**Kick-off: driverless lifting carrier for tram workshops**

Several city tram operators are buying jointly, by public tender, a driverless carrier with two lifting tables. It drives under a stand holding roof units or couplers, lifts it, carries it and sets it down, so that nobody has to push a tonne through a workshop. Plan for 120 a year. Bids are scored on price and on wearing parts that can be bought on the open market. We aim to sell below €60,000, so the build cost must stay below €30,000.

**The stands (existing)**
- Underside 760 mm above the floor. Pass below it with 30 mm to spare, then lift it at least 30 mm clear.
- Legs 1,000 mm apart inside. Keep 50 mm free on each side.
- Two cross-bearers, 120 mm wide, 1,600 mm apart along the vehicle.

**Duty**
- 1,000 kg in all, up to 600 kg on one table, centre of mass up to 0.5 m above it.
- 1.5 m/s. Protective stop within 1.3 m on the level, laden.
- Full lift or descent in 4 s. The load must stay up without power.
- Gate ramps of 4%, laden.
- Turn on the spot within a 2,800 mm circle.
- An 8-hour shift on one charge, moving half the time.
- Existing 48 V floor docks: two contacts 80 mm apart on a plate 20 mm high.

**Safety and surroundings**
- ISO 3691-4. It must detect a person lying down, so it must sense no higher than 200 mm above the floor.
- With a flat main battery, one person must be able to free the wheels and lower the load without tools.
- Indoors, 5 to 35 °C, with conductive brake dust.
- At most 700 kg empty, and liftable by a workshop crane.

**Our means**
We build industrial vehicles, with machining, sheet-metal, welding, painting and assembly shops. Regular suppliers cover castings, forgings, extrusions, mouldings, composites, rubber, springs, gears, heat treatment, printed parts and electronics.

**Design reasoning**

**1. What the stand and the load ask for**

The tables stand 720 mm high when lowered and 800 mm when raised. That leaves 40 mm below the stand and lifts it 40 mm clear. The stroke is therefore 80 mm.

- Each lift raises 600 kg plus about 45 kg of its own moving parts: 645 × 9.81 = 6.3 kN.
- At 550 kg empty, the laden vehicle is 1,550 kg. On a 4% ramp it needs 608 N for the slope and about 304 N for rolling (coefficient 0.02), so 912 N.
- A stop at 1.2 m/s² takes 1.5² / 2.4 = 0.94 m. A response time of 0.1 s adds 0.15 m.

**2. Turning between the stands**

Two driven wheels stand at mid-length, 680 mm apart, and steer by their speed difference. The corners then sweep a circle of about 2,490 mm. Driven wheels 700 mm off the middle would leave more room for the battery, but the far corners would sweep about 3.8 m.

This gives three bays: a lift at each end, with drives, battery and electronics between them. The lift centres are 1,580 mm apart. Each table is 328 mm long, so the stands' bearers land fully on them.

**3. Grip on a ramp, empty or laden**

With wheels fixed to a rigid frame, the driven pair would hang 20 mm in the air at the foot of a 4% ramp (0.04 × 995 / 2). Springs would cure that, but a laden stop needs at least 1.6 kN on each tyre, so about 1.9 kN with a margin. A fixed preload of that size takes 3.8 of the empty vehicle's 5.4 kN and leaves 0.4 kN on each castor, while a heavier load adds nothing to the grip.

Levers share the load instead. On each side a bogie joins the near castor to the driven wheel, and a link on its tail props the far castor's beam. With the payload centred, the tyres carry between a quarter and three tenths of the weight. With 600 kg on the far table alone it can be about a fifth, or 2.26 kN, which grips with 1.35 kN at a friction of 0.6. A stop needs 1.38 kN, less 0.23 kN of rolling resistance, so friction on dusty floors must be measured, and deceleration and speed with such a load set to suit. A quarter of the laden weight is 1.9 kN on each. At a friction of 0.6 they hold 2 × 1.9 × 0.6 = 2.3 kN, and the stop needs 1,550 × 1.2 = 1.9 kN.

The beams are 60 × 60 × 5 hollow section. A castor load of 4 kN acts up to 375 mm from the bogie's pivot when the wheels trail outward. That gives 1.5 kNm and about 105 N/mm² at the pivot hole.

**4. Driven wheels**

| | Needed | Available |
|---|---|---|
| Force on the ramp | 912 N | 2 × 70 Nm / 0.125 m = 1,120 N rated |
| Speed | 1.5 m/s | 115 rpm on a 250 mm tyre |

A 3.2 Nm servo motor drives through a 25:1 gearbox, which lies inside a hollow spindle. The wheel runs on that spindle on two 100 mm bore taper roller bearings, so the gearbox carries torque only. The bore follows from the 80 mm gearbox, not from the load.

**5. Lifting both ends of a table together**

Each table stands on two 32 × 5 ball screws, 580 mm apart. One 400 W motor turns both through a 10:1 gearbox and two toothed belts. A motor for each screw would cost a second gearbox and drive per table, and needs electronic synchronising. The cost aim settles it.

- Force: 12.7 Nm × 2π / 5 mm × 0.75 = 12 kN, against 6.3 kN plus 2.7 kN of bush friction with the load on the table's edge (2 × 965 Nm / 0.106 m × 0.15).
- Speed: 300 rpm × 5 mm = 25 mm/s, so 3.2 s for the stroke.

Trapezoidal screws would hold the load by themselves. At 30% efficiency, though, the same motor gives only 4.8 kN. We take ball screws, and a spring-applied motor brake holds the table.

**6. Keeping side load out of the screws**

Two hardened 40 mm columns guide each table in bronze bushes. The carrier only rests on crowned pads above the screws. With 600 kg on the table's edge during a stop, each column sees about 690 Nm. That is about 160 N/mm² at its 35 mm seat.

Collars on the columns are hard stops 3 mm beyond the stroke. Limit switches respond half-way there.

A split guide ring steadies each screw's tip in the 50 mm anodised bore of its push tube. It slides onto a hub, and a disc under the tip's screw keeps it there. A bush turned by us would do the same, but operators could buy it only from us; the ring is a catalogue size.

**7. Frame and covers without expensive tools**

The frame is welded from laser-cut plate, mostly S355 of 4 to 8 mm. At 120 a year, cast nodes would need patterns and machining, while plate needs only files and jigs.

The end skirts and the hoods' lids curve both ways. They are vacuum-formed ABS, since 240 a year of each shape do not repay injection moulds of that size. The hoods' walls are rolled aluminium. Flat covers are folded sheet; the deck is aluminium, to keep it light for lifting off. The hood's lid is plastic, so the antennas beneath it can transmit.

**8. Seeing a person on the floor**

A slot runs round the body, closed in front of the driven wheels. Laser scanners in two opposite corners look out through it, 196 mm above the floor. Each hangs on a plate with three set screws, for level and for 3 mm of height either way; even at the top of that range it stays at 199 mm. There are four stop buttons, one at each corner.

**9. Power, cables and rescue**

- The 48 V, 100 Ah battery holds 4.8 kWh. Driving half the time takes about 300 W on average and the electronics about 210 W, so 4.1 kWh in 8 hours.
- Sprung charging shoes stand 15 mm above the floor, 80 mm apart, and ride up 5 of their 8 mm on the dock plate.
- The lift motors stand still, so no cable moves with a table. Wheel motor cables hang in free bows. Most of the rest run in ducts.
- Two fans draw air through a washable filter, and bellows keep falling dust off the screws and guides. The filter mats are 10 mm catalogue foam, which operators can buy and cut themselves.
- A key on the left side connects a small rescue battery. Hold-to-run buttons then release the wheel brakes or either lift's brake.

**Making**

- Laser-cut, some folded or rolled: frame plates, lift beds and heads, carriers, table rims, panels, brackets.
- Sawn: hollow-section beams, tension blocks.
- Turned: spindles, hubs, bearing cartridges, push tubes, sleeves, posts, latch parts. Columns and pivot pins are also ground.
- Routed: table plates.
- Vacuum-formed and trimmed: hood caps, end skirts.
- Printed in nylon powder: stop-button pockets, control housing.
- Cut from bought filter foam: filter mats.
- Bought: motors, gearboxes, screws, guide rings, bearings, belts, tyres, castors, bellows, battery, controls.

**Assembly and service**

1. Weld the frame, ream the pivots in line from outside, tack on the scan slot's ceilings, and coat it.
2. Slide in the beams, shim and pin them, and bolt on the castors.
3. Lower in the drive units and join the links.
4. Build each lift on the bench and lower it onto its bearers; eight M12 screws hold it.
5. Fit electrics, battery and scanners.
6. Fit bellows and carriers. Tighten the guide sleeves through the carriers, which have set their spacing, and then fit the table plates.
7. Fit the covers.

For service, the deck and centre skirts come off with four and two latch screws each. With the deck off, four lugs take M12 eye bolts for the crane.

**Check**

| Target | Verdict |
|---|---|
| 30 mm below the stand and 30 mm lift | Met: 40 and 40 mm |
| 50 mm beside each leg | Met: 67 mm, over the cover screws |
| Bearers 1,600 mm apart | Met: they lie 740 to 860 mm from the middle, the tables 626 to 954 mm |
| 1,000 kg, 600 kg on one table | Lift force met: 9 of 12 kN; fatigue at the pivot tubes' welds and the columns' seats to be worked out, the whole load path to be tested |
| Load centre 0.5 m up | To be tested |
| 1.5 m/s | Met: 3,000 rpm / 25 gives 1.57 m/s |
| Stop within 1.3 m | 1.09 to 1.19 m calculated; to be tested. The response time, 0.17 s at most, is to be added up from the chosen devices |
| Lift in 4 s | Met: 3.2 s plus ramps, for which 0.8 s is left |
| Load held without power | Missed when a belt snaps; with both belts whole, provided by the motor brake, to be tested |
| 4% ramp | Drive force met: 954 of 1,120 N, even at 620 kg empty; shoe clearance to be tested |
| 2,800 mm circle | Met: about 2,490 mm |
| 8-hour shift | 4.1 of 4.8 kWh estimated; to be tested. Aged to 80%, the battery holds only 3.8 kWh: it must be larger or be replaced sooner |
| 48 V dock | Contacts match; the collector's housing clears the plate by 4 mm, to be tested laden |
| Sensing at 200 mm or lower | 196 mm at the scanner, 199 mm at most; to be tested across the whole field, where a slight tilt uses up the margin; the set screws can lower it to 193 mm |
| ISO 3691-4 | To be tested |
| Rescue without tools | Provided; sinking speed to be tested |
| Dust, 5 to 35 °C | To be tested |
| 700 kg, craneable | 550 kg planned; the parts may add up to about 620 kg. To be weighed. Pulled straight, under a lifting frame, two of the four eye bolts alone hold 680 kg; lugs to be proof-loaded |
| Open-market wearing parts | Met for tyres, castors, belts, bearings, the guide rings at the screws' tips and the filter foam; open for ball screws, bellows and charging shoes, which need second suppliers |
| €30,000 build cost | Not costed: parts and hours to be priced, with the screws' own brakes. Served by one motor per lift, plate frame and formed covers |

Weak spots, each with what it calls for:

- At a sharp 4% crest the charging shoes clear the floor by under 3 mm. Operators must say whether they have such crests; if so, the collector must retract its shoes.
- A laden vehicle climbs a 10 mm sill only with a run-up. Whether any route has one is still to be asked; it would need a ramp plate.
- The brake holds a table only through its two belts, so a switch watches each belt. A switch can't hold a screw whose belt snaps: before release, each ball screw must get its own spring-applied brake, released by the rescue buttons only while both belts are whole and the motor can slow the descent, with cost, room and current to be worked out.
- With the load on the far table's edge and the castors not yet swung round, a castor lifts at an estimated 2.1 m/s², which is about what the motors' peak of 150 Nm at each wheel would give. A protective stop takes 1.2. The drives are therefore limited to 110 Nm at each wheel, which is also the gearbox's rating, or 1,760 N in all: with 226 N of rolling resistance, that brakes 1,150 kg at no more than 1.7 m/s². With the vehicle at 620 kg, 1,000 kg on it and no rolling resistance, a stop then takes 1.19 m on the level but 1.77 m down a 4% ramp, so the scanners' fields and the speed monitor are set for that.
- The scanner must have its scan plane 130 mm from its base, which narrows the choice: a second make that fits has yet to be found.

The screws' own brakes, with their guarded release, are not in the model yet.

design.py (build123d, millimetres) builds the pieces and their assembly, and ends with product, the parts list, where each made piece names the folder of its shop programs. Its other words: bodies: what moves as one, the first standing still; joins: how the copies of a body hold; joints: a tree, each at 0 in the pose drawn; stops: copies that meet at the end of a range; loops: pins that close a linkage; couples: gears, screws, belts and cables; rolls: how it runs on the floor; cables: drawn only; order: each copy with the way it comes from, and how far; show: about six seconds of the product at work; along: threaded on before the wire is fixed; slings: cloth or cord fast to two bodies; carries: the load of its use; yearly: how many are made in a year; spec: the ratings, loads, sizes and flows of such a product; drives: what moves each axis; tools: tool points with their payload. Part 1 of 5:

FILE: design.py
"""Twin-lift mobile platform: a driverless carrier with two screw-driven lifting tables, for 1,000 kg.

X runs across the vehicle, Y along it, Z up from the floor. The near end is the far end turned half round.
"""

from collections import namedtuple
from functools import cache
from itertools import cycle
from math import asin, atan, atan2, cos, degrees, dist, pi, radians, sin, sqrt, tan

from build123d import *


# ---------------------------------------------------------------- body
HALF_LENGTH, HALF_WIDTH = 1200, 427
CORNER, BOW = 80, 6000                  # radii in plan: corners, and the bow of each end
CORNER_X = HALF_WIDTH - CORNER
BOW_Y = HALF_LENGTH - BOW
CORNER_Y = BOW_Y + sqrt((BOW - CORNER) ** 2 - CORNER_X ** 2)
BOW_ANGLE = degrees(asin(CORNER_X / (BOW - CORNER)))
DIAGONAL = (90 - BOW_ANGLE) / 2         # the way a corner faces
CENTRE_END, HOOD_START = 622, 625       # the seam between centre and end covers
CLEARANCE, SLOT_LOW, SLOT_HIGH, SEAM_Z, DECK_Z = 27, 175, 234, 587, 604
SLOPE, SLOPE_Y = 14.5, 964              # the hood falls from here
UNDERCUT, UNDERCUT_Y = 14, 832          # the end skirt's lower edge rises from here
DRAFT = 1                               # on the formed covers
WALL_T, CAP_T, CAP_EDGE, CAP_LOW, GLUE = 2, 4, 8, 510, 0.2
CAP_BOND, HOOD_PLAY = 1.5, 2.5          # the cap's bond line, and the hood's room on the frame
WELL_X, WELL_Y = 412, 956
BROW_X, BROW_DROP = 336, 4              # the hood reaches lower between its corners
SKIRT_T, SKIRT_EDGE, LEDGE_X, LEDGE_Y = 3.4, 9, 364, 1068
COVER_SCREW_Y, HOOD_SCREW_Z, SKIRT_SCREW_Z = 672, 524, 101
COVER_HOLE, BUSH_FLANGE, SKIRT_SEAT_X = 11, (17, 1), HALF_WIDTH + 0.2
PANEL_T, PANEL_R, PANEL_TOP_FLANGE = 1.5, 2, 36
PANEL_SCREW_X, PANEL_SCREW_Y = 403, (-560, -280, 280, 560)
LIP_SCREW_Y, LIP_SCREW_Z, LIP_LOW = (-560, -200, 200, 560), 220, 210        # the side panels' lower lips
WHEEL_NOTCH = (386, 125)
CATCH, CATCH_T, CATCH_LEAD, CATCH_X, CATCH_Z = (60, 30, 25), 2, 15, 290, 132        # width, foot, tongue; inside the end skirts
GRILLE_Y, GRILLE_Z, GRILLE_PITCH, GRILLE_HOLE, GRILLE_RINGS = (365, 505), 455, 20.5, 17.5, 3
FILTER, FILTER_SQUEEZE = (300, 170, 10, 10), 2.5    # behind the grilles
POCKET_Y, POCKET_SIZE, POCKET_DEPTH = 348, 140, 58
RECESS_W, RECESS_H, SHELF_Z, CONTROLS_Z, CONTROLS_DEPTH, SHELF_DEPTH = 236, 62, 492, 416, 10, 55
SELECTOR_Y, BUTTON_Y, CONTROL_HOLE = (86, 46), (2, -28, -58, -88), 22.3
RESCUE_KEY_Y, RELEASE_Y, HOUSING_T = 66, (-13, -43, -73), 3                 # at the back of the shelf: wheels, far lift, near lift
STOP_Z, STOP_H, STOP_ANGLE, STOP_BACK, STOP_WALL = 457, 76, 33.5, 48, 4
LEGEND_D, LEGEND_T = 56, 1
SCANNER_D, SCANNER_OUT, SCANNER_TOP, SCANNER_NOTCH = 105, 26, 326, (343, 1104, 332)
SCANNER_X, SCANNER_Y = CORNER_X + SCANNER_OUT * cos(radians(DIAGONAL)), CORNER_Y + SCANNER_OUT * sin(radians(DIAGONAL))
DECK_T, DECK_R, BACKING_T = 4, 5, 6
HATCH_X, HATCH, HATCH_GAP, HATCH_SCREW_Y, HATCH_FRAME_SCREWS = -289, (154, 274), 2, 99, (200, 332)
HANDLE_Y, HANDLE, HANDLE_SCREWS = 342, (147, 76), (212, 130)
DECK_LATCH_X, DECK_LATCH_Y, SKIRT_LATCH_Y, SKIRT_LATCH_Z = 292, (-560, 492), 498, 94
LATCH_D, LATCH_DEPTH, LATCH_SEAT = 68, 20, 8
LATCH_PITCH, LATCH_RING, LATCH_PEG = 1.5, (84, 6, 76), (16, 11)             # ring: size, thickness, spanner holes
RIB, RIB_T, RIB_Y = (770, 60, 40), 3, 215                                   # under the deck

# ---------------------------------------------------------------- frame
FRAME_X, SIDE_T, PLATE_T = 360, 5, 4
INNER_X = FRAME_X - SIDE_T
FLOOR_Z, FLOOR_Y, NOSE_Y = CLEARANCE + PLATE_T, 715, 1050
BAY_Y, BAY_TOP, BULKHEAD_Y, END_Y, END_TOP = 252, 330, CENTRE_END - PLATE_T, 1060, 567
RAIL_Z, RAIL_T, RAIL_X = DECK_Z - LATCH_DEPTH, 6, (352, 415)
BAND_INSET, BAND_T, BAND_Y, FLOOR_EAR_Y = 13, 3, 688, 660
CEILING_T, CEILING_GAP, SCANNER_ROOM, SOUND_HOLES = 2, 1.5, 56, (8, 28, 1135)       # sound holes: size, circle, y
EYE_BOLT_D, EYE_ROOM = 54, 5            # DIN 580 M12: its eye turns clear of the top rail
LUG, LUG_BOLT_X, LUG_Y, LUG_Z = (55, 60, 15), RAIL_X[0] - EYE_BOLT_D / 2 - EYE_ROOM, 400, RAIL_Z - RAIL_T
POST_D, POST_SPIGOT = 20, 12
LAND, WHEEL_ARCH, CASTOR_ARCH = 6, (137, 322, 60), (150, 170, 20)           # arches: half length, height, radius
CAMERA_WINDOW, COLLECTOR_HOLE = (60, 90, 10), (152, 82, 5)
# openings as (left, bottom, right, top)
CONSOLE_WINDOW, ISOLATOR_WINDOW, FAN_SIDE_WINDOW = (-225, 372, 225, 535), (-585, 275, -285, 535), (285, 275, 585, 365)
LIGHTENING = [(710, 335, 990, 500), (275, 60, 460, 150), (160, 60, 230, 150)]
BULKHEAD_WINDOWS = [(-150, 70, 150, 290), (-335, 340, 335, 555)]
BAY_WINDOWS = [(-170, 70, 170, 150), (-145, 195, 145, 290)]
END_WINDOWS = [(-300, 275, -100, 520), (100, 275, 300, 520)]
BEAM_WAY, REAMER_WAY = (182, 172, 280), 32          # the beams' way through the walls: inner edge, bottom, top
HOOD_REST = (340, 9.4, 215)             # length, height, x

# ---------------------------------------------------------------- tables and lifts
LIFT_Y, TABLE_Z, STROKE, OVERTRAVEL = 790, 800, 80, 3
TABLE, TABLE_T, TABLE_DEPTH, RIM_T = (826, 328), 15, 72, 2
EDGE_ROW, INNER_ROW, PAIR_X, EDGE_X, MIDDLE_X = 144, 76, (33, 348, 389), (110, 189.5, 269), (110, 307)
BELLOWS, FOLDS, FOLD_PITCH, FOLD_DEPTH, BELLOWS_T = (806, 310), 5, 26, 18, 1.5
CARRIER_T, RIM_BAR = 15, (200, 30, 6)
CARRIER_Z, RIM_Z = TABLE_Z - TABLE_T - CARRIER_T, TABLE_Z - TABLE_DEPTH
NECK, CLAMP_T, LOWER_CLAMP = (712, 242), 4, (706, 236, 18)
NECK_SCREW_X, FOOT_SCREW_X = (70, 300), (70, 225)
HEAD, HEAD_LIP, HEAD_Z, HEAD_T, HEAD_VENT = (826, 330), 15, 594, 10, (210, 190, 25)
BEARER, BEARER_Y, HEAD_BOLT_X, DOWEL_X = (30, 15), 145, (110, 320), 215
BED_Z, BED_T, BED_WAIST, MOTOR_PLATE_T = 357, 12, (100, 45), 6
SCREW_X, SCREW_LEAD, COLUMN_X, COLUMN_D, PILLAR_Y, PILLAR_D, PILLAR_SPIGOT = 290, 5, 165, 40, 78, 30, 16
CARTRIDGE_D, CARTRIDGE_H, CARTRIDGE_PILOT, CARTRIDGE_BOLTS, CARTRIDGE_COVER_T = 86, 36, 56, 72, 7
THRUST_BEARING, BEARING_FLOOR, COVER_GAP = (25, 52, 15), 4, 0.5             # 7205
SHOULDER_Z, BALL_NUT_Z, SCREW_TOP = BED_Z + BEARING_FLOOR + 2 * THRUST_BEARING[2], 494, 575
NUT_D, NUT_FLANGE, NUT_FLANGE_T, NUT_BOLTS = 50, 80, 12, 65                 # DIN 69051 flange nut 32 x 5
SLEEVE_D, SLEEVE_Z, SLEEVE_FLANGE, SLEEVE_BOLTS, GUIDE_BUSH = 60, 466, (94, 12), 78, (40, 46, 40, 52, 3)
PILOT_PLAY = 0.6                        # in laser-cut seats
SOCKET, SOCKET_FLANGE, KEY_WAY = (35, 56, 40), (98, 12), 14                 # bore, size, depth; the way to the sleeve screws
THRUST_PAD, TUBE_PIN, TUBE_FLOAT = (54, 6, 16), (10, 12, 16, 7), 1          # pad: size, height, crown; ISO 7379 shoulder and head
COLLAR_D, COLLAR_T, COLLAR_RIM, COLUMN_SPIGOT = 50, 20, (70, 8), (16, 6)
COLLAR_Z = BED_Z + OVERTRAVEL + STROKE
BELT_PITCH, BELT_LENGTH, BELT_W, PULLEY_TEETH, PULLEY_Z, PULLEY_LANE = 5, 775, 15, 36, 291, 20     # HTD 5M
PULLEY_R = BELT_PITCH * PULLEY_TEETH / (2 * pi) - 0.57
BELT_SPAN = (BELT_LENGTH - BELT_PITCH * PULLEY_TEETH) / 2
MOTOR_Y = sqrt(BELT_SPAN ** 2 - SCREW_X ** 2)
MOTOR_PLATE_SCREWS, MOTOR_SLOT, SLOT_WASHER = (100, 36), (9, 20, 6), (6.4, 17, 3)       # slot: width, way to slacken, way to tighten
TENSION_BLOCK, BLOCK_SCREW_X, TENSION_LENGTH = (60, 16, 20), 20, 55
BELT_SENSOR, LIMIT_Y, SENSOR_LENGTH = (110, 12), -52, 60
LIMIT_GAP, LIMIT_FIELD = 2, 2.5         # room for the column's sway under an off-centre load; half width of the switch's field there
# The collar's rim enters a limit switch's field half way between the end of the stroke and the hard stop
LIMIT_BEYOND = OVERTRAVEL / 2 + LIMIT_FIELD
LIMIT_Z = (COLLAR_Z + COLLAR_T - COLLAR_RIM[1] - STROKE - LIMIT_BEYOND, COLLAR_Z + COLLAR_T + LIMIT_BEYOND)

Gearmotor = namedtuple("Gearmotor", "ratio size length adapter pilot bolts bolt shaft teeth key motor_length motor_pilot motor_bolts motor_bolt motor_shaft")
LIFT_DRIVE = Gearmotor(10, 60, 55, 30, 50, 70, 5, 14, 0, 5, 145, 50, 70, 4, 14)     # 400 W servo on a 60 flange
WHEEL_DRIVE = Gearmotor(25, 80, 80, 35, 60, 70, 6, 20, 14, 6, 170, 70, 90, 5, 19)   # 1 kW servo on an 80 flange
OUTPUT_LENGTH, MOTOR_FLANGE_T, SPLINE_MODULE = 40, 8, 1.25                  # DIN 5480 W20 x 1.25 x 14

# ---------------------------------------------------------------- wheels
WHEEL_D, WHEEL_W, TRACK, RIM_D, TYRE_BAND_T = 250, 80, 680, 200, 4
AXLE_Z = WHEEL_D / 2
ARM_X, ARM_T = 268, 20
SPINDLE_X = ARM_X + ARM_T / 2
SPINDLE_FLANGE, SPINDLE_BOLTS, SPINDLE_BORE, SPINDLE_WALL = (150, 10), 128, 82, (55, 65)
WHEEL_BEARING, WHEEL_SEAL, RING_NUT = (100, 140, 25), (110, 140, 12), (95, 120, 11)         # 32920
# The press fits of cup and tyre band shrink each raceway by 0.07, so that its cone stands 0.15 further out; the spacer makes up for both
CONE_AT, HUB_RIB_T, CONE_STAND, WHEEL_PLAY = 25, 6, 0.15, 0.04
SPACER_T = HUB_RIB_T + 2 * CONE_STAND + WHEEL_PLAY
HUB_RIB = [CONE_AT + CONE_STAND + WHEEL_BEARING[2] + z for z in (0, HUB_RIB_T)]
HUB_START, HUB_END = 12, TRACK / 2 + WHEEL_W / 2 - SPINDLE_X
DRIVE_CAP, CAP_BOLTS, HUB_PLUG, RING_PITCH, RING_NUT_HOLE_CIRCLE = (186, 8), 164, (32, 5), 1.5, 108
# Long trail and hard crowned treads: with 1,000 kg, the castors swing round from rest under 330 Nm of yaw, of the drives' rated 380
CASTOR_X, CASTOR_Y, CASTOR_H, CASTOR_D, CASTOR_TRAIL, CASTOR_ROOM = 255, 995, 190, 150, 70, 156
CASTOR_TREAD, CASTOR_CROWN = (9, 43), 60
CASTOR_PLATE, CASTOR_BOLTS, PAD_W, PAD_T = (135, 110, 8), (105, 80), 150, 15
# On each side a bogie joins the near castor to the drive wheel, and a link on its tail props the far castor's beam.
BOGIE_Y, LEVER_Y, LINK_Y, LINK_LENGTH, ARM_SWING = -690, 845, 200, 88, 1.8
LEVER_SWING = ARM_SWING * (LINK_Y - BOGIE_Y) / (LEVER_Y - LINK_Y)
BEAM, BEAM_WALL, BEAM_CORNER, BOSS_D, BOSS_OUT = 60, 5, 10, 25, 6
BEAM_X, BEAM_Z = SPINDLE_X + BEAM / 2, CASTOR_H + PAD_T + BEAM / 2
ARM_JOINT_Y, ARM_JOINT_PITCH, ARM_NECK_Y, BEAM_END = -370, 75, -215, 22
PIVOT_TUBE, PIVOT_BUSH, PIN_D, CHEEK_T, KEEPER_T, KEEPER_SCREWS = (45, 146), (25, 32, 25, 39, 3.5), 25, 8, 4, (24, 18)
# The shims also hold each castor pad off its hanger, even at their thinnest
CHEEK, SHIM, END_PLAY, HANGER_TOP, WELD_RELIEF = (70, 60, 10), (25.1, 35, 12), 0.8, 32, 8
CHEEK_GAP = PIVOT_TUBE[1] + 2 * PIVOT_BUSH[4] + SHIM[2] + END_PLAY
HANGER_X = INNER_X - CHEEK_T - CHEEK_GAP
PIVOT_X = HANGER_X + (CHEEK_GAP + SHIM[2]) / 2
ROD_END, ROD_BALL, ROD_SHANKS = (32, 12), (22.2, 16), (54, 50)              # ISO 12240-4 K, M12: eye, ball, male and female shank
BUFFER_D, BUFFER_H, BUFFER_STUD, MOUNT_STUD = 30, 20, 10, 18
REBOUND_Y, BUMP_Y, STOP_LUG = 160, 195, (70, 90, 12)
REBOUND_GAP = (REBOUND_Y + BUFFER_D / 2 - BOGIE_Y) * tan(radians(ARM_SWING))
BUMP_GAP = (LEVER_Y - BUMP_Y + BUFFER_D / 2) * tan(radians(LEVER_SWING))
STOP_LUG_Z = BEAM_Z + BEAM / 2 + BUMP_GAP + BUFFER_H

# ---------------------------------------------------------------- electrics
TRAY_X, TRAY_T, TRAY_LUG, TRAY_MOUNT_X = 260, 6, (40, 40, 10), 120
TRAY_MOUNT_Y = (TRAY_LUG[1] / 2 - BULKHEAD_Y, BAY_Y - TRAY_LUG[1] / 2)
TRAY_Z = BAY_TOP + BUFFER_H + TRAY_T
BATTERY, BATTERY_Y, BATTERY_TRAY_T, BATTERY_ROD_X, BATTERY_CLAMP = (480, 300, 240), 435, 2, 254, (540, 50, 22, 3)
BRACKET, BRACKET_T, BRACKET_SCREWS, SCANNER_BOLTS, WASHER_T = (84, 54, 46), 4, (24, 36), 64, 1.6       # width, height, nose
LEVEL_PLATE, LEVEL_GAP, LEVEL_CIRCLE, LEVEL_SEAT, LEVEL_LENGTH = (90, 6), 10, 72, 2, 30
BRACKET_Z = SCANNER_TOP + LEVEL_PLATE[1] + LEVEL_GAP
FAN, FAN_T, FAN_SCREWS, FAN_GUARD_T, SHROUD = 120, 38, 105, 1.5, (286, 150)
BOARD, BOARD_AT, BOARD_SCREW_X, BOARD_SCREW_Y, BOARD_LIFT = (130, 170), (-140, -505), 60, (28, 80), 10
CAMERA_Y, CAMERA_LIFT, COLLECTOR_Y, RESISTOR_AT = -325, 70, -470, (0, -190)         # the camera reads from about 100 above the ground
# The charging shoes stand 15 above the ground and ride up on a dock plate 20 high, which passes under all else
SHOE, SHOE_X, SHOE_Z, SHOE_STROKE, SHOE_HEAD, COLLECTOR_NOSE = (40, 68, 22), 40, 15, 8, (3, 6), (150, 80, 5, 7)
ANTENNA_Z, SOUNDER_Z, STUD = 543, 300, 15
NOSE_RUN, SCANNER_PLUG_DROPS, GLAND, HOLDER, HOLDER_X = (70, 1000), (25, 68), (16, 8, 7), (44, 58, 12, 3), 62       # gland: thread, its length, bore
DUCT, DUCT_Y, DUCT_WINDOW, WINDOW_Y, DUCT_SCREW_Y = (80, 60, 2), (-590, 220), (72, 50), (-100, -410), (-540, -260, 160)
SIDE_DUCT, SIDE_DUCT_Y, SIDE_DUCT_Z, SIDE_DUCT_SCREWS = (60, 80, 2), (315, 605), TRAY_Z + 31, [(-9, 340), (-9, 580)]
EAR_T, SOCKET_H, SOCKET_IN, UNIT_X = 3, 8, 30, 65
Unit = namedtuple("Unit", "length width height sockets fins at")


def on_tray(side, length, width, height, sockets, fins, *rows):
    return Unit(length, width, height, sockets, fins, [(side * (UNIT_X + length / 2), y) for y in rows])


UNITS = {
    "Wheel servo drive": on_tray(1, 170, 100, 45, 9, True, 55, 170),
    "Lift servo drive": on_tray(1, 140, 80, 40, 7, True, -145, -50),
    "Converter": on_tray(1, 150, 100, 45, 12, True, -250),
    "Rescue battery": on_tray(1, 160, 54, 50, 2, False, -337),
    "Contactor": on_tray(1, 80, 60, 70, 3, False, -404),
    "Fuse block": on_tray(1, 130, 140, 55, 9, False, -514),
    "Computer": on_tray(-1, 170, 120, 60, 3, True, 155),
    "Motion controller": on_tray(-1, 120, 170, 50, 20, False, -5),
    "Network switch": on_tray(-1, 130, 70, 35, 7, False, -140),
    "Radio": on_tray(-1, 110, 50, 30, 4, False, -215),
    "Safety controller": on_tray(-1, 120, 140, 70, 19, False, -325),
}
RESISTOR, CAMERA, COLLECTOR = Unit(200, 60, 30, 1, True, [RESISTOR_AT]), Unit(70, 70, 60, 1, False, [(0, CAMERA_Y)]), Unit(180, 110, 30, 2, False, [(0, COLLECTOR_Y)])

# ---------------------------------------------------------------- standard sizes and modelling aids
PITCH = {3: 0.5, 4: 0.7, 5: 0.8, 6: 1, 8: 1.25, 10: 1.5, 12: 1.75}
CLEAR = {3: 3.4, 4: 4.5, 5: 5.5, 6: 6.6, 8: 9, 10: 11, 12: 13.5}
TAP_DRILL = {3: 2.5, 4: 3.3, 5: 4.2, 6: 5, 8: 6.8, 10: 8.5, 12: 10.2}
CAP_HEAD = {3: 5.5, 4: 7, 5: 8.5, 6: 10, 8: 13, 10: 16, 12: 18}
KEY_SIZE = {3: 2.5, 4: 3, 5: 4, 6: 5, 8: 6, 10: 8, 12: 10}
BUTTON_HEAD = {4: (7.6, 2.2, 2.5), 6: (10.5, 3.3, 4), 8: (14, 4.4, 5)}
HEXAGON, HEX_HEAD = {6: (10, 5.2), 8: (13, 6.8), 12: (18, 10.8)}, {6: 4}
NYLON_COLLAR = {6: 1.8, 8: 2.4, 12: 3.6}
WELD_NUT = {6: (11, 5, 8), 8: (14, 6.5, 10.5), 10: (17, 8, 12.5)}       # DIN 929: across flats, height, hole
SUNK_HEAD, DRILL_POINT = 2.24, 0.3
UP, DOWN, RIGHT, LEFT, BACK, FRONT = (0, 0, 1), (0, 0, -1), (1, 0, 0), (-1, 0, 0), (0, 1, 0), (0, -1, 0)
ON_BASE = (Align.CENTER, Align.CENTER, Align.MIN)
Holes = namedtuple("Holes", "d points along depth blind tap pitch sink ream", defaults=(False, None, None, None, False))


def at_height(points, z):
    return [p if len(p) == 3 else (*p, z) for p in points]


def tapped(m, points, z, depth=None, along=DOWN, pitch=None):
    """Threaded holes from the face at z: blind to depth, or through to z = 0."""
    return Holes(m, at_height(points, z), along, depth or z, bool(depth), m, pitch or PITCH[m])


def drilled(d, points, z, depth=None, along=DOWN, blind=False, sink=None):
    return Holes(d, at_height(points, z), along, depth or z, blind, sink=sink)


def sunk(m, points, z, depth=None, along=DOWN, d=None):
    """Countersunk holes for ISO 10642."""
    return drilled(d or CLEAR[m], points, z, depth, along, sink=SUNK_HEAD * m)


def reamed(d, points, t, sink=None, along=DOWN):
    """H7 holes through a plate, with a lead-in on the side that the drill comes from."""
    return Holes(d, at_height(points, t if along == DOWN else 0), along, t, sink=sink or d + 1, ream=True)


def grid(dx, dy, x=0, y=0):
    return [(x + i * dx / 2, y + j * dy / 2) for i in (-1, 1) for j in (-1, 1)]


def circle_of(d, count, start=45, x=0, y=0):
    return [(x + d / 2 * cos(radians(start + k * 360 / count)), y + d / 2 * sin(radians(start + k * 360 / count))) for k in range(count)]


def both(values):
    return [side * v for side in (-1, 1) for v in values]


def aim(point, way, x_dir=None):
    """A place whose z axis points that way."""
    return Location(Plane(point, x_dir=x_dir or (BACK if abs(way[0]) > 0.9 else RIGHT), z_dir=way))


def bevelled(points):
    """The corners of an outline; a third number on a corner is its chamfer."""
    out = []
    for before, here, after in zip(points[-1:] + points[:-1], points, points[1:] + points[:1]):
        for other in (before, after) if len(here) > 2 else (here,):
            f = here[2] / dist(here[:2], other[:2]) if len(here) > 2 else 0
            out.append((here[0] + (other[0] - here[0]) * f, here[1] + (other[1] - here[1]) * f))
    return out


def outline(points, plane=Plane.XY):
    """A closed sketch through the points; a third number on a corner is its radius."""
    turning = sum(a[0] * b[1] - b[0] * a[1] for a, b in zip(points, points[1:] + points[:1]))
    with BuildSketch(plane) as sketch:
        Polygon(*[p[:2] for p in (points if turning > 0 else points[::-1])], align=None)
        for radius in sorted({p[2] for p in points if len(p) > 2}):
            fillet([v for v in sketch.vertices() if any(p[2:] == (radius,) and dist((v.X, v.Y), p[:2]) < 1e-4 for p in points)], radius)
    return sketch.sketch


def mirrored(half):
    """A whole outline from its right half."""
    return half + [(-p[0], *p[1:]) for p in reversed(half)]


def section(profile):
    """The half section of a round piece, from (radius, z, chamfer) corners."""
    return outline(bevelled(profile), Plane.XZ)


def ring(bore, outside, z0, z1, edge=0.5):
    return [(bore / 2, z0, edge), (outside / 2, z0, edge), (outside / 2, z1, edge), (bore / 2, z1, edge)]


def rod(d, z0, z1, edge=0.5):
    return [(0, z0), (d / 2, z0, edge), (d / 2, z1, edge), (0, z1)]


def folded(points, t, r, plane):
    """The section of a bent sheet, from the corners of its outer face, which turn left."""
    ways = [Vector(b[0] - a[0], b[1] - a[1]).normalized() for a, b in zip(points, points[1:])]
    normals = [Vector(-w.Y, w.X) * t for w in ways]
    shifts = [normals[0], *((a + b) / (1 + a.dot(b) / t ** 2) for a, b in zip(normals, normals[1:])), normals[-1]]
    inner = [(p[0] + s.X, p[1] + s.Y) for p, s in zip(points, shifts)]
    bent = lambda line, radius: [line[0], *((*p, radius) for p in line[1:-1]), line[-1]]
    return outline(bent(points, r + t) + bent(inner, r)[::-1], plane)


def drill(*sets):
    """Cuts sets of holes into the part being built. Threads are plain, at their major diameter."""
    cutters = []
    for h in sets:
        r = h.d / 2
        mouth = [(h.sink / 2, 1), (h.sink / 2, 0), (r, r - h.sink / 2)] if h.sink else [(r, 1)]
        if h.blind and h.tap:
            core, deep = TAP_DRILL[h.tap] / 2, h.depth + 3 * h.pitch
            end = [(r, -h.depth), (core, -h.depth), (core, -deep), (0, -deep - 2 * core * DRILL_POINT)]
        else:
            end = [(r, -h.depth), (0, -h.depth - h.d * DRILL_POINT)] if h.blind else [(r, -h.depth - 0.2), (0, -h.depth - 0.2)]
        cutter = Solid.revolve(section([(0, 1), *mouth, *end]).face(), 360, Axis.Z)
        cutters += [cutter.moved(aim(p, tuple(-v for v in h.along))) for p in h.points]
    add(cutters, mode=Mode.SUBTRACT)


def windows(spans, radius=20):
    """Cuts openings (x0, y0, x1, y1) into the sketch being built."""
    for x0, y0, x1, y1 in spans:
        with Locations(((x0 + x1) / 2, (y0 + y1) / 2)):
            RectangleRounded(abs(x1 - x0), abs(y1 - y0), radius, mode=Mode.SUBTRACT)


def circles(d, points, mode=Mode.SUBTRACT):
    with Locations(*points):
        Circle(d / 2, mode=mode)


def plate(sketch, t, *holes):
    with BuildPart() as piece:
        extrude(sketch, t, dir=UP)
        if holes:
            drill(*holes)
    return piece.part


def turned(profile, *holes):
    with BuildPart() as piece:
        revolve(section(profile), Axis.Z)
        if holes:
            drill(*holes)
    return piece.part


def pan(length, width, height, t, r):
    """A tray folded from one sheet, with closed corners above small reliefs."""
    x, y, bend = length / 2, width / 2, r + t
    with BuildPart() as piece:
        extrude(folded([(-y, height), (-y, 0), (y, 0), (y, height)], t, r, Plane.YZ), x - bend, both=True)
        extrude(folded([(-x, height), (-x, 0), (x, 0), (x, height)], t, r, Plane.XZ), y - bend, both=True)
        with Locations(*[(0, side * (y - t / 2), bend + t) for side in (-1, 1)]):
            Box(length - 2 * t - 0.4, t, height - bend - t, align=ON_BASE)
        with Locations(*[(side * (x - t / 2), 0, bend + t) for side in (-1, 1)]):
            Box(t, width, height - bend - t, align=ON_BASE)
    return piece.part


# ================================================================ covers
def plan(inset, start, z=0):
    """One end of the body seen from above, drawn in by inset, from y = start."""
    x, r = HALF_WIDTH - inset, CORNER - inset
    on_corner = lambda angle, side=1: (side * (CORNER_X + r * cos(radians(angle))), CORNER_Y + r * sin(radians(angle)))
    with BuildSketch(Plane.XY.offset(z)) as sketch:
        with BuildLine():
            Polyline((-x, CORNER_Y), (-x, start), (x, start), (x, CORNER_Y))
            ThreePointArc(on_corner(0), on_corner(DIAGONAL), on_corner(2 * DIAGONAL))
            ThreePointArc(on_corner(2 * DIAGONAL), (0, HALF_LENGTH - inset), on_corner(2 * DIAGONAL, -1))
            ThreePointArc(on_corner(2 * DIAGONAL, -1), on_corner(DIAGONAL, -1), on_corner(0, -1))
        make_face()
    return sketch.sketch


def above_slope(z, blend):
    """Side view of all that lies above a line that is level at z and falls with the hood."""
    far = HALF_LENGTH + 50
    return outline([(0, z), (SLOPE_Y, z, blend), (far, z - (far - SLOPE_Y) * tan(radians(SLOPE))), (far, z + 100), (0, z + 100)], Plane.YZ)


FORM_START = HOOD_START - 60            # the formed sheets run past the seam and are trimmed
cap_inset = lambda z: WALL_T + CAP_BOND + (z - CAP_LOW) * tan(radians(DRAFT))
skirt_inset = lambda z: (z - SKIRT_SCREW_Z) * tan(radians(DRAFT))


def formed_body(inset, low, top, edge, sloped=False):
    """The drafted body of a formed cover, with its rounded upper edge."""
    with BuildPart() as body:
        extrude(plan(inset, FORM_START, low), top - low + 5 * sloped)
        draft([f for f in body.faces() if abs(f.normal_at().Z) < 0.1 and f.center().Y > HOOD_START], Plane.XY.offset(low), DRAFT)
        if sloped:
            extrude(above_slope(top, 40), HALF_WIDTH + 20, both=True, mode=Mode.SUBTRACT)
        rim = [e for f in body.faces() if f.normal_at().Z > 0.9 for e in f.edges()]
        fillet([e for e in rim if rim.count(e) == 1 and e.center().Y > HOOD_START], edge)
    return body.part


def cap_body(wall=0, below=0):
    return formed_body(cap_inset(CAP_LOW - below) + wall, CAP_LOW - below, DECK_Z - wall, CAP_EDGE - wall, sloped=True)


def skirt_body(wall=0, below=0):
    return formed_body(skirt_inset(CLEARANCE - below) + wall, CLEARANCE - below, SLOT_LOW - wall, SKIRT_EDGE - wall)


WELL_R, LEDGE_R = 9, 6
CAP_HOLES = [drilled(COVER_HOLE, [(side * (HALF_WIDTH - WALL_T), COVER_SCREW_Y, HOOD_SCREW_Z)], 0, 6, (-side, 0, 0)) for side in (-1, 1)]
SKIRT_HOLES = [drilled(COVER_HOLE, [(side * HALF_WIDTH, COVER_SCREW_Y, SKIRT_SCREW_Z)], 0, 6, (-side, 0, 0)) for side in (-1, 1)]


def make_hood_cap():
    """Vacuum-formed lid of the hood. Its rim is bonded inside the hood wall; the opening is the table's well."""
    with BuildPart() as piece:
        add(cap_body())
        add(cap_body(CAP_T, 10), mode=Mode.SUBTRACT)
        split(bisect_by=Plane((0, HOOD_START, 0), z_dir=BACK))
        extrude(outline(mirrored([(WELL_X, 0), (WELL_X, WELL_Y, WELL_R)]), Plane.XY.offset(SEAM_Z)), 30, mode=Mode.SUBTRACT)
        drill(*CAP_HOLES)
    return piece.part


def make_cap_bond():
    """The elastic adhesive between cap and wall, which takes up their tolerances and seals the seam."""
    with BuildPart() as piece:
        extrude(plan(WALL_T, HOOD_START, CAP_LOW), SEAM_Z - CAP_LOW)
        extrude(above_slope(SEAM_Z - 1, 40), HALF_WIDTH + 20, both=True, mode=Mode.SUBTRACT)
        add(cap_body(0, 10), mode=Mode.SUBTRACT)
        drill(*CAP_HOLES)
    return piece.part


def make_hood_wall():
    """One rolled sheet round both corners, with windows for the stop buttons and a notch for the scanner."""
    with BuildPart() as body:
        extrude(plan(0, HOOD_START, SLOT_HIGH - BROW_DROP), SEAM_Z - SLOT_HIGH + BROW_DROP + 5)
        extrude(above_slope(SEAM_Z, 40), HALF_WIDTH + 20, both=True, mode=Mode.SUBTRACT)
    with BuildPart() as piece:
        add(Solid.thicken(Shell([f for f in body.faces() if abs(f.normal_at().Z) < 0.1 and f.center().Y > HOOD_START + 1]), -WALL_T))
        with Locations(*[(x, 0, SLOT_HIGH) for x in both([BROW_X + CORNER])]):
            Box(2 * CORNER, 2 * HALF_LENGTH, 2 * BROW_DROP, align=(Align.CENTER, Align.CENTER, Align.MAX), mode=Mode.SUBTRACT)
        for side in (-1, 1):
            rays = [(side * (CORNER_X + 150 * cos(radians(DIAGONAL + a))), CORNER_Y + 150 * sin(radians(DIAGONAL + a)))
                    for a in (-STOP_ANGLE, STOP_ANGLE)]
            extrude(outline([(side * CORNER_X, CORNER_Y), *rays], Plane.XY.offset(STOP_Z)), STOP_H / 2, both=True, mode=Mode.SUBTRACT)
        with Locations(SCANNER_NOTCH):
            Box(150, 150, 150, align=(Align.MIN, Align.MIN, Align.MAX), mode=Mode.SUBTRACT)
        with BuildSketch(Plane.YZ):
            circles(COVER_HOLE, [(COVER_SCREW_Y, HOOD_SCREW_Z)], Mode.ADD)
        extrude(amount=HALF_WIDTH + 1, both=True, mode=Mode.SUBTRACT)
    return piece.part


def make_stop_pocket():
    """Recess for a stop button, bonded behind a corner window. X points out of the corner."""
    outside = CORNER - WALL_T - GLUE
    width = 2 * outside * sin(radians(STOP_ANGLE))
    with BuildPart() as piece:
        with BuildSketch():
            Circle(outside)
            Circle(outside - 3, mode=Mode.SUBTRACT)
            Polygon((0, 0), *[(150 * cos(radians(a)), 150 * sin(radians(a))) for a in (1 - DIAGONAL, DIAGONAL - 1)], align=None, mode=Mode.INTERSECT)
        extrude(amount=STOP_H / 2 + 10, both=True)
        with BuildSketch():
            Circle(outside - 1)
            with Locations((STOP_BACK - STOP_WALL, 0)):
                Rectangle(CORNER, width + 2 * STOP_WALL, align=(Align.MIN, Align.CENTER), mode=Mode.INTERSECT)
        extrude(amount=STOP_H / 2 + STOP_WALL, both=True)
        top, floor = STOP_H / 2, -STOP_H / 2
        extrude(outline([(STOP_BACK, top), (STOP_BACK, floor + 5), (STOP_BACK + 12, floor), (100, floor), (100, top)], Plane.XZ), width / 2,
                both=True, mode=Mode.SUBTRACT)
        Cylinder(CONTROL_HOLE / 2, 2 * CORNER, rotation=(0, 90, 0), mode=Mode.SUBTRACT)
    return piece.part


def make_end_skirt():
    """Vacuum-formed bumper cover with the slot's ledge and an undercut lower edge."""
    with BuildPart() as piece:
        add(skirt_body())
        add(skirt_body(SKIRT_T, 10), mode=Mode.SUBTRACT)
        split(bisect_by=Plane((0, HOOD_START, 0), z_dir=BACK))
        split(bisect_by=Plane((0, UNDERCUT_Y, CLEARANCE), z_dir=(0, -sin(radians(UNDERCUT)), cos(radians(UNDERCUT)))))
        extrude(outline(mirrored([(LEDGE_X, 0), (LEDGE_X, LEDGE_Y, LEDGE_R)]), Plane.XY.offset(SLOT_LOW - 10)), 20, mode=Mode.SUBTRACT)
        drill(*SKIRT_HOLES)
    return piece.part


def on_bow(x, inset, z):
    """A place on the bow of the far end, with y pointing outward."""
    return Pos(0, BOW_Y, z) * Rot(0, 0, -degrees(asin(x / BOW))) * Pos(0, BOW - inset, 0)


CATCH_INSET = skirt_inset(CATCH_Z) + SKIRT_T + GLUE


def make_skirt_catch():
    """Bonded inside the nose of an end skirt. As the skirt slides home, the sloping tongue enters the bumper band and holds the ledge down on it."""
    width, foot, tongue = CATCH
    with BuildPart() as piece:
        extrude(folded([(-tongue, -tongue * tan(radians(CATCH_LEAD))), (0, 0), (0, foot)], CATCH_T, CATCH_T, Plane.YZ), width / 2, both=True)
    return piece.part


def grille_holes(y):
    rows = range(-GRILLE_RINGS, GRILLE_RINGS + 1)
    return [(y + i * GRILLE_PITCH * sqrt(3) / 2, GRILLE_Z + (j + i / 2) * GRILLE_PITCH) for i in rows for j in rows if abs(i + j) <= GRILLE_RINGS]


def side_panel(controls):
    """Upper centre panel, drawn on the right side. Its upper flange is screwed to the rail, its lower lips to the side plate, through the scan slot."""
    top, middle, roof = RAIL_Z + PANEL_T, (FRAME_X + HALF_WIDTH) / 2, SLOT_HIGH + PANEL_T
    with BuildPart() as piece:
        for corners in ([(middle, SLOT_HIGH), (HALF_WIDTH, SLOT_HIGH), (HALF_WIDTH, top), (HALF_WIDTH - PANEL_TOP_FLANGE, top)],
                        [(middle, roof), (FRAME_X, roof), (FRAME_X, LIP_LOW)]):
            extrude(folded(corners, PANEL_T, PANEL_R, Plane.XZ), BULKHEAD_Y - 1, both=True)
        with Locations((HALF_WIDTH, 0, SLOT_HIGH + 5)):
            Box(PANEL_T, 2 * CENTRE_END, top - SLOT_HIGH - 10, align=(Align.MAX, Align.CENTER, Align.MIN))
        with BuildSketch(Plane.XY.offset(LIP_LOW)):
            RectangleRounded(2 * WHEEL_NOTCH[0], 2 * WHEEL_NOTCH[1], 8)
        extrude(amount=roof - LIP_LOW, mode=Mode.SUBTRACT)
        with BuildSketch(Plane.YZ.offset(FRAME_X)), Locations(*[(y, LIP_SCREW_Z) for y in LIP_SCREW_Y]):
            SlotCenterToCenter(2, CLEAR[6], rotation=90)
        extrude(amount=PANEL_T, mode=Mode.SUBTRACT)
        with BuildSketch(Plane.XY.offset(RAIL_Z)):
            circles(CLEAR[6], [(PANEL_SCREW_X, y) for y in PANEL_SCREW_Y], Mode.ADD)
        extrude(amount=PANEL_T, mode=Mode.SUBTRACT)
        with BuildSketch(Plane.YZ.offset(HALF_WIDTH - PANEL_T)):
            with Locations(*[p for y in GRILLE_Y for p in grille_holes(y)]):
                RegularPolygon(GRILLE_HOLE / 2, 6, major_radius=False)
            if controls:
                with Locations((0, SHELF_Z), (0, CONTROLS_Z)):
                    RectangleRounded(RECESS_W, RECESS_H, 2)
                with Locations((-POCKET_Y, GRILLE_Z)):
                    RectangleRounded(POCKET_SIZE, POCKET_SIZE, 2)
        extrude(amount=PANEL_T, mode=Mode.SUBTRACT)
    return piece.part


def make_control_side_panel():
    return side_panel(controls=True)


def make_plain_side_panel():
    return side_panel(controls=False)   # its grilles let the cooling air out


def make_side_pocket():
    """Folded box behind the square opening; the main isolator sits in its back."""
    with BuildPart() as piece:
        add(pan(POCKET_SIZE + 2 * PANEL_T + 1, POCKET_SIZE + 2 * PANEL_T + 1, POCKET_DEPTH, PANEL_T, PANEL_R))
        Hole(CONTROL_HOLE / 2)
    return piece.part


CONTROL_PANEL, CONTROL_PANEL_T = (RECESS_W + 28, RECESS_H + 14), 2
CONTROL_PANEL_SCREWS = grid(RECESS_W + 14, RECESS_H - 16)
RESCUE_AT = [(-y, SHELF_Z - CONTROLS_Z) for y in (RESCUE_KEY_Y, *RELEASE_Y)]


def make_control_housing():
    """Open shelf above, with the rescue controls at its back; frame of the control panel below.

    Z points out of the vehicle; the origin is the middle of the controls."""
    rise, wall = SHELF_Z - CONTROLS_Z, HOUSING_T
    with BuildPart() as piece:
        with BuildSketch():
            with Locations((0, rise / 2)):
                RectangleRounded(CONTROL_PANEL[0], rise + RECESS_H + 24, 5)
        extrude(amount=-wall)
        with BuildSketch():
            RectangleRounded(*CONTROL_PANEL, 5)
        extrude(amount=-CONTROLS_DEPTH)
        with BuildSketch():
            with Locations((0, rise)):
                RectangleRounded(RECESS_W + 2 * wall, RECESS_H + 2 * wall, 2 + wall)
        extrude(amount=-SHELF_DEPTH - wall)
        with BuildSketch():
            with Locations((0, 0), (0, rise)):
                RectangleRounded(RECESS_W, RECESS_H, 2)
        extrude(amount=-SHELF_DEPTH, mode=Mode.SUBTRACT)
        with BuildSketch(Plane.XY.offset(-SHELF_DEPTH)):
            circles(CONTROL_HOLE, RESCUE_AT, Mode.ADD)
        extrude(amount=-wall, mode=Mode.SUBTRACT)
        with BuildSketch(Plane.XY.offset(-2)):      # ribbed sill
            with Locations((0, -RECESS_H / 2)), GridLocations(10, 0, 23, 1):
                Rectangle(5, 4)
        extrude(amount=-6, mode=Mode.SUBTRACT)
        with BuildSketch(Plane.XY.offset(-CONTROLS_DEPTH)):
            circles(2.7, CONTROL_PANEL_SCREWS, Mode.ADD)
        extrude(amount=CONTROLS_DEPTH - 1.5, mode=Mode.SUBTRACT)
    return piece.part


def make_control_panel():
    with BuildSketch() as sketch:
        RectangleRounded(*CONTROL_PANEL, 5)
        circles(CONTROL_HOLE, [(-y, 0) for y in SELECTOR_Y + BUTTON_Y])
        circles(4, CONTROL_PANEL_SCREWS)
    return plate(sketch.sketch, CONTROL_PANEL_T)


def make_filter_mat():
    with BuildSketch() as sketch:
        RectangleRounded(*FILTER[:3])
    return plate(sketch.sketch, FILTER[3])


def make_centre_skirt():
    """Lower centre panel with the slot's ledge, drawn on the right side."""
    with BuildPart() as piece:
        extrude(folded([(HALF_WIDTH - 30, CLEARANCE), (HALF_WIDTH, CLEARANCE), (HALF_WIDTH, SLOT_LOW), (LEDGE_X, SLOT_LOW)], PANEL_T, 5, Plane.XZ),
                CENTRE_END, both=True)
        with BuildSketch(Plane.XY.offset(SLOT_LOW)):
            RectangleRounded(2 * WHEEL_NOTCH[0], 2 * WHEEL_NOTCH[1] + 10, 8)
        extrude(amount=-PANEL_T, mode=Mode.SUBTRACT)
        with BuildSketch(Plane.YZ.offset(HALF_WIDTH)):
            circles(LATCH_D + 0.4, [(y, SKIRT_LATCH_Z) for y in both([SKIRT_LATCH_Y])], Mode.ADD)
        extrude(amount=-PANEL_T, mode=Mode.SUBTRACT)
    return piece.part


def make_wheel_guard():
    """Closes the scan slot in front of a tyre; it stands on the centre skirt's ledge."""
    x, y = WHEEL_NOTCH[0] + 2, WHEEL_ARCH[0]
    return plate(folded([(LEDGE_X, -y), (x, -y), (x, y), (LEDGE_X, y)], PANEL_T, PANEL_R, Plane.XY), SLOT_HIGH - SLOT_LOW - 2)


DECK_LATCHES = [(x, y) for x in both([DECK_LATCH_X]) for y in DECK_LATCH_Y]
HANDLE_SCREW_AT = [p for y in both([HANDLE_Y]) for p in grid(*HANDLE_SCREWS, y=y)]
DECK_HOLES = [sunk(6, HANDLE_SCREW_AT + grid(*HATCH_FRAME_SCREWS, x=HATCH_X), 0, DECK_T, d=8)]
HATCH_SCREW_AT = [(0, y) for y in both([HATCH_SCREW_Y])]
HATCH_HOLES = [sunk(6, HATCH_SCREW_AT, DECK_T, d=8)]
HATCH_FRAME_HOLES = [tapped(6, HATCH_SCREW_AT + grid(*HATCH_FRAME_SCREWS), BACKING_T)]


def make_deck():
    """Centre deck with folded edges; its top is at z = 0."""
    edge = RAIL_Z + PANEL_T + 1 - DECK_Z
    with BuildPart() as piece:
        extrude(folded([(HALF_WIDTH, edge), (HALF_WIDTH, 0), (-HALF_WIDTH, 0), (-HALF_WIDTH, edge)], DECK_T, DECK_R, Plane.XZ), CENTRE_END, both=True)
        with BuildSketch():
            circles(LATCH_D + 0.4, DECK_LATCHES, Mode.ADD)
            with Locations((HATCH_X, 0)):
                RectangleRounded(*HATCH, 4)
            with Locations(*[(0, y) for y in both([HANDLE_Y])]):
                RectangleRounded(*HANDLE, 5)
        extrude(amount=-DECK_T, mode=Mode.SUBTRACT)
        drill(*DECK_HOLES)
    return piece.part


def make_deck_rib():
    """Channel bonded across the underside of the deck; its shallow ends stand on the top rails. Its top is at z = 0."""
    (length, width, depth), seat, rail = RIB, RAIL_Z - DECK_Z + DECK_T, RAIL_X[0] - 7
    with BuildPart() as piece:
        extrude(folded([(width / 2, -depth), (width / 2, 0), (-width / 2, 0), (-width / 2, -depth)], RIB_T, RIB_T, Plane.YZ), length / 2, both=True)
        extrude(outline(mirrored([(rail - depth, -depth), (rail, seat), (length / 2, seat), (length / 2, 0)]), Plane.XZ), width, both=True,
                mode=Mode.INTERSECT)
    return piece.part


def make_hatch():
    with BuildSketch() as sketch:
        RectangleRounded(HATCH[0] - 2 * HATCH_GAP, HATCH[1] - 2 * HATCH_GAP, 3)
    return plate(sketch.sketch, DECK_T, *HATCH_HOLES)


def make_hatch_frame():
    with BuildSketch() as sketch:
        RectangleRounded(HATCH_FRAME_SCREWS[0] + 22, HATCH_FRAME_SCREWS[1] + 22, 10)
        RectangleRounded(HATCH[0] - 24, 2 * HATCH_SCREW_Y - 24, 10, mode=Mode.SUBTRACT)
    return plate(sketch.sketch, BACKING_T, *HATCH_FRAME_HOLES)


LATCH_BORE, CUP_RELIEF, LATCH_NECK, LATCH_THREAD = LATCH_PEG[0] + 0.5, (LATCH_D / 2 - 1.1, -2.5, 0), (4, -4, 0), -27
LATCH_CUP = [(LATCH_BORE / 2, -LATCH_DEPTH, 0.8), (LATCH_D / 2, -LATCH_DEPTH, 1), (LATCH_D / 2, CUP_RELIEF[1]), CUP_RELIEF[:2], CUP_RELIEF[::2], (38, 0),
             (38, 1.2, 0.6), (31, 1.2), (24, -LATCH_SEAT), (LATCH_BORE / 2, -LATCH_SEAT, 0.5)]
LATCH_RING_PROFILE = ring(LATCH_D, LATCH_RING[0], 0, LATCH_RING[1])
LATCH_RING_HOLES = [drilled(4, circle_of(LATCH_RING[2], 2, 0), LATCH_RING[1])]
LATCH_SCREW = [(0, LATCH_THREAD), (5, LATCH_THREAD, 1), (5, LATCH_NECK[1]), LATCH_NECK[:2], LATCH_NECK[::2], (22, 0), (22, 7, 1.5), (0, 7)]
LATCH_SCREW_HOLES = [drilled(6, [(x, 0) for x in both([12])], 7, 3.5, blind=True)]


def make_latch_cup():
    return turned(LATCH_CUP)


def make_latch_ring():
    """Screws onto a cup from behind and clamps the sheet against the cup's flange."""
    return turned(LATCH_RING_PROFILE, *LATCH_RING_HOLES)


def make_latch_screw():
    """Flush screw for a two-pin key."""
    return turned(LATCH_SCREW, *LATCH_SCREW_HOLES)


# ================================================================ welded frame
def ears(unit):
    """The fixing holes of a boxed unit, about its middle."""
    return [(x, 0) for x in both([unit.length / 2 + 8])]


def ear_points(unit):
    return [(x + dx, y + dy) for x, y in unit.at for dx, dy in ears(unit)]


REBOUND_AT, REBOUND_Z = [(x, REBOUND_Y) for x in both([ARM_X])], FLOOR_Z + WELD_NUT[8][1]
BATTERY_ROD_AT = [(x, BATTERY_Y) for x in both([BATTERY_ROD_X])]
FLOOR_UNIT_SCREWS = ear_points(RESISTOR) + ear_points(CAMERA) + ear_points(COLLECTOR)
FLOOR_HOLES = [tapped(4, FLOOR_UNIT_SCREWS, PLATE_T)]

def make_floor():
    """Its four ears hold the tails of the bumper bands."""
    edge, tip, notch_x, notch_y = FRAME_X + LAND, HALF_WIDTH - BAND_INSET - BAND_T, ARM_X - ARM_T, WHEEL_D / 2
    quarter = [(notch_x, notch_y, 15), (edge, notch_y), (edge, FLOOR_EAR_Y - 30), (tip, FLOOR_EAR_Y), (tip, FLOOR_Y)]
    with BuildSketch() as sketch:
        add(outline(mirrored([(x, -y, *r) for x, y, *r in reversed(quarter)] + quarter)))
        circles(WELD_NUT[8][2], REBOUND_AT + BATTERY_ROD_AT)
        for unit, opening in ((CAMERA, CAMERA_WINDOW), (COLLECTOR, COLLECTOR_HOLE)):
            with Locations(*unit.at):
                RectangleRounded(*opening, mode=Mode.SUBTRACT)
    return plate(sketch.sketch, PLATE_T, *FLOOR_HOLES)


def make_nose_floor():
    with BuildSketch() as sketch:
        add(plan(BAND_INSET + BAND_T, NOSE_Y))
        circles(2 * CASTOR_ROOM, [(x, CASTOR_Y) for x in both([CASTOR_X])])
    return plate(sketch.sketch, PLATE_T)


def make_bumper_band():
    """Rolled strip round each end. It shows below the end skirt and carries that skirt's ledge; the skirt's catches bear on the tops of its slots."""
    slope = radians(CATCH_LEAD + DRAFT)
    tongue_top = CATCH_Z + CATCH_T / cos(slope) - (BAND_INSET - CATCH_INSET) * tan(slope)
    with BuildPart() as piece:
        extrude(plan(BAND_INSET, BAND_Y), SLOT_LOW - SKIRT_T - CLEARANCE)
        extrude(plan(BAND_INSET + BAND_T, FORM_START), SLOT_LOW, mode=Mode.SUBTRACT)
        with Locations(*[on_bow(x, BAND_INSET, round(tongue_top + 0.2, 1) - CLEARANCE) for x in both([CATCH_X])]):
            Box(CATCH[0] + 8, 4 * BAND_T, 10, align=(Align.CENTER, Align.CENTER, Align.MAX), mode=Mode.SUBTRACT)
    return piece.part


def make_slot_ceiling():
    """Roof of the scan slot round one end: it keeps hands from the lift and backs the hood's lower edge."""
    size, circle, y = SOUND_HOLES
    with BuildSketch() as sketch:
        add(plan(WALL_T + CEILING_GAP, HOOD_START))
        Rectangle(2 * FRAME_X, 2 * (END_Y + PLATE_T), mode=Mode.SUBTRACT)
        windows([(SCANNER_X - SCANNER_ROOM, SCANNER_Y - SCANNER_ROOM, 2 * HALF_WIDTH, 2 * HALF_LENGTH)], SCANNER_ROOM)
        circles(size, [(0, y), *circle_of(circle, 6, 0, y=y)])
    return plate(sketch.sketch, CEILING_T)


FAN_SCREW_AT = [p for y in GRILLE_Y for p in grid(FAN_SCREWS, FAN_SCREWS, y, GRILLE_Z)]
SIDE_PLATE_HOLES = [tapped(4, FAN_SCREW_AT + [(y, SIDE_DUCT_Z + dz) for dz, y in SIDE_DUCT_SCREWS], SIDE_T),
                    tapped(6, [(y, LIP_SCREW_Z) for y in LIP_SCREW_Y], SIDE_T)]


def make_side_plate():
    """X along the vehicle, Y up. Arched over the wheel and the castors; a hole in line with each pivot lets the reamer in."""
    rail, bearer = RAIL_Z - RAIL_T, HEAD_Z - HEAD_T - BEARER[1]
    arch = [(CASTOR_Y - CASTOR_ARCH[0], *CASTOR_ARCH[1:]), (END_Y, CASTOR_ARCH[1])]
    underside = [WHEEL_ARCH, (WHEEL_ARCH[0], FLOOR_Z), (FLOOR_Y, FLOOR_Z), *arch]
    top = [(END_Y, CAP_LOW), (LIFT_Y + BEARER_Y + 25, bearer), (CENTRE_END, bearer), (CENTRE_END, rail)]
    with BuildSketch() as sketch:
        add(outline(mirrored(underside + top)))
        windows([CONSOLE_WINDOW, ISOLATOR_WINDOW, FAN_SIDE_WINDOW])
        windows([(side * x0, z0, side * x1, z1) for x0, z0, x1, z1 in LIGHTENING for side in (-1, 1)])
        circles(FAN - 6, [(y, GRILLE_Z) for y in GRILLE_Y])
        circles(REAMER_WAY, [(y, BEAM_Z) for y in both([BOGIE_Y, LEVER_Y])])
        circles(POST_SPIGOT + 0.3, [(y, z) for y in both([COVER_SCREW_Y]) for z in (HOOD_SCREW_Z, SKIRT_SCREW_Z)]
                + [(y, SKIRT_LATCH_Z) for y in both([SKIRT_LATCH_Y])])
    return plate(sketch.sketch, SIDE_T, *SIDE_PLATE_HOLES)


def make_bulkhead():
    """Wall between the middle bay and a lift bay. Its top carries the deck and closes the table's well."""
    ear, top, (_, low, high) = RAIL_X[1] + 2, DECK_Z - DECK_T, BEAM_WAY
    notch = [(INNER_X, low), (HANGER_X, low, 8), (HANGER_X, high, 8), (INNER_X, high)]
    with BuildSketch() as sketch:
        add(outline(mirrored([(INNER_X, FLOOR_Z), *notch, (INNER_X, RAIL_Z - RAIL_T), (ear, RAIL_Z - RAIL_T), (ear, top, 3)])))
        windows(BULKHEAD_WINDOWS, 30)
    return plate(sketch.sketch, PLATE_T)


def make_bay_wall():
    edge, low, _ = BEAM_WAY
    with BuildSketch() as sketch:
        add(outline(mirrored([(INNER_X, FLOOR_Z), (INNER_X, low), (edge, low, 10), (edge, BAY_TOP, 10)])))
        windows(BAY_WINDOWS, 25)
    return plate(sketch.sketch, SIDE_T)


BRACKET_SCREW_AT = [(SCANNER_X + dx, BRACKET_Z + BRACKET_SCREWS[1]) for dx in both(BRACKET_SCREWS[:1])]
GLAND_AT = [(-NOSE_RUN[0], STOP_Z), (NOSE_RUN[0], STOP_Z), *[(NOSE_RUN[0], SCANNER_TOP - drop) for drop in SCANNER_PLUG_DROPS]]


def make_end_plate():
    """Closes the frame behind the scan slot; the castors swing under it. Its ears guide the hood, and its top carries the middle of the hood cap."""
    ear, under, shoulder = HALF_WIDTH - WALL_T - HOOD_PLAY, SCANNER_TOP - 10, CAP_LOW - 2 * HOOD_PLAY
    leg = CASTOR_X - CASTOR_ARCH[0]
    arch = [(leg, FLOOR_Z), (leg, *CASTOR_ARCH[1:]), (FRAME_X, CASTOR_ARCH[1])]
    with BuildSketch() as sketch:
        add(outline(mirrored([*arch, (FRAME_X, under), (ear, under, 10), (ear, shoulder, 5), (ear - 20, shoulder, 5), (ear - 20, END_TOP, 10)])))
        windows(END_WINDOWS)
        circles(WELD_NUT[6][2], BRACKET_SCREW_AT)
        circles(CLEAR[8], [(0, ANTENNA_Z), (0, SOUNDER_Z)])
        circles(GLAND[0] + 0.5, GLAND_AT)
    return plate(sketch.sketch, PLATE_T)


RAIL_HOLES = [tapped(6, [(PANEL_SCREW_X, y) for y in PANEL_SCREW_Y], RAIL_T)]


def make_top_rail():
    """Flange on top of a side plate, with a tongue under each deck latch."""
    inner, outer, tip = *RAIL_X, DECK_LATCH_X - 16
    tongues = [p for y in DECK_LATCH_Y for p in ((inner, y - 45), (tip, y - 25, 10), (tip, y + 25, 10), (inner, y + 45))]
    with BuildSketch() as sketch:
        add(outline([(outer, BULKHEAD_Y), (outer, -BULKHEAD_Y), (inner, -BULKHEAD_Y), *tongues, (inner, BULKHEAD_Y)]))
        circles(WELD_NUT[10][2], [(DECK_LATCH_X, y) for y in DECK_LATCH_Y])
    return plate(sketch.sketch, RAIL_T, *RAIL_HOLES)


BEARER_HOLES = [tapped(12, [(x, 0) for x in both(HEAD_BOLT_X)], BEARER[1]), reamed(10, [(DOWEL_X, 0)], BEARER[1])]


def make_bearer():
    with BuildSketch() as sketch:
        RectangleRounded(2 * FRAME_X + 16, BEARER[0], 3)
    return plate(sketch.sketch, BEARER[1], *BEARER_HOLES)


KEEPER_SCREW_AT = [(-KEEPER_SCREWS[0], y) for y in both([KEEPER_SCREWS[1]])]
CHEEK_HOLES, KEEPER_HOLES = [reamed(PIN_D, [(0, 0)], CHEEK_T)], [tapped(6, KEEPER_SCREW_AT, CHEEK_T)]
HANGER_FOOT = FLOOR_Z - BEAM_Z


def hanger(pivot_y):
    """Web that holds the inner end of a pivot pin, from the bulkhead over the castor to the end plate.

    X runs along the vehicle; the origin is the pin."""
    start, toe, knee, foot, cut = CENTRE_END, FLOOR_Y - LAND, LEVER_Y + 45, HANGER_FOOT, WELD_RELIEF
    edge = [(start, foot + cut), (start + cut, foot), (toe, foot), (knee, -45, 40), (END_Y, -20), (END_Y, HANGER_TOP), (start, HANGER_TOP)]
    opening = [(start + 25, foot + 35, 15), (toe - 15, foot + 35, 15), (knee - 50, -55, 15), (start + 25, -55, 15)]
    about_pin = lambda corners: [((y if pivot_y > 0 else -y) - pivot_y, *rest) for y, *rest in corners]
    with BuildSketch() as sketch:
        add(outline(about_pin(edge)))
        add(outline(about_pin(opening)), mode=Mode.SUBTRACT)
    return plate(sketch.sketch, CHEEK_T, *CHEEK_HOLES, *KEEPER_HOLES)


def make_hanger():
    """At a bogie's pivot, under the near table."""
    return hanger(BOGIE_Y)


def make_lever_hanger():
    """At a castor beam's pivot, under the far table."""
    return hanger(LEVER_Y)


def make_pivot_cheek():
    """Doubles the side plate at the outer end of a pivot pin."""
    with BuildSketch() as sketch:
        RectangleRounded(*CHEEK)
    return plate(sketch.sketch, CHEEK_T, *CHEEK_HOLES)


FRAME_LUG_HOLES = [tapped(12, [(LUG_BOLT_X - INNER_X, 0)], LUG[2])]
TRAY_LUG_HOLES = [tapped(8, [(-TRAY_LUG[1] / 2, 0)], TRAY_LUG[2])]


def lug(size, holes):
    return plate(outline([(0, -size[1] / 2), (0, size[1] / 2), (-size[0], size[1] / 2, 10), (-size[0], -size[1] / 2, 10)]), size[2], *holes)


def make_frame_lug():
    """Welded to side plate and top rail. It takes a DIN 580 M12 eye bolt when the deck is off: four of them crane the empty vehicle."""
    return lug(LUG, FRAME_LUG_HOLES)
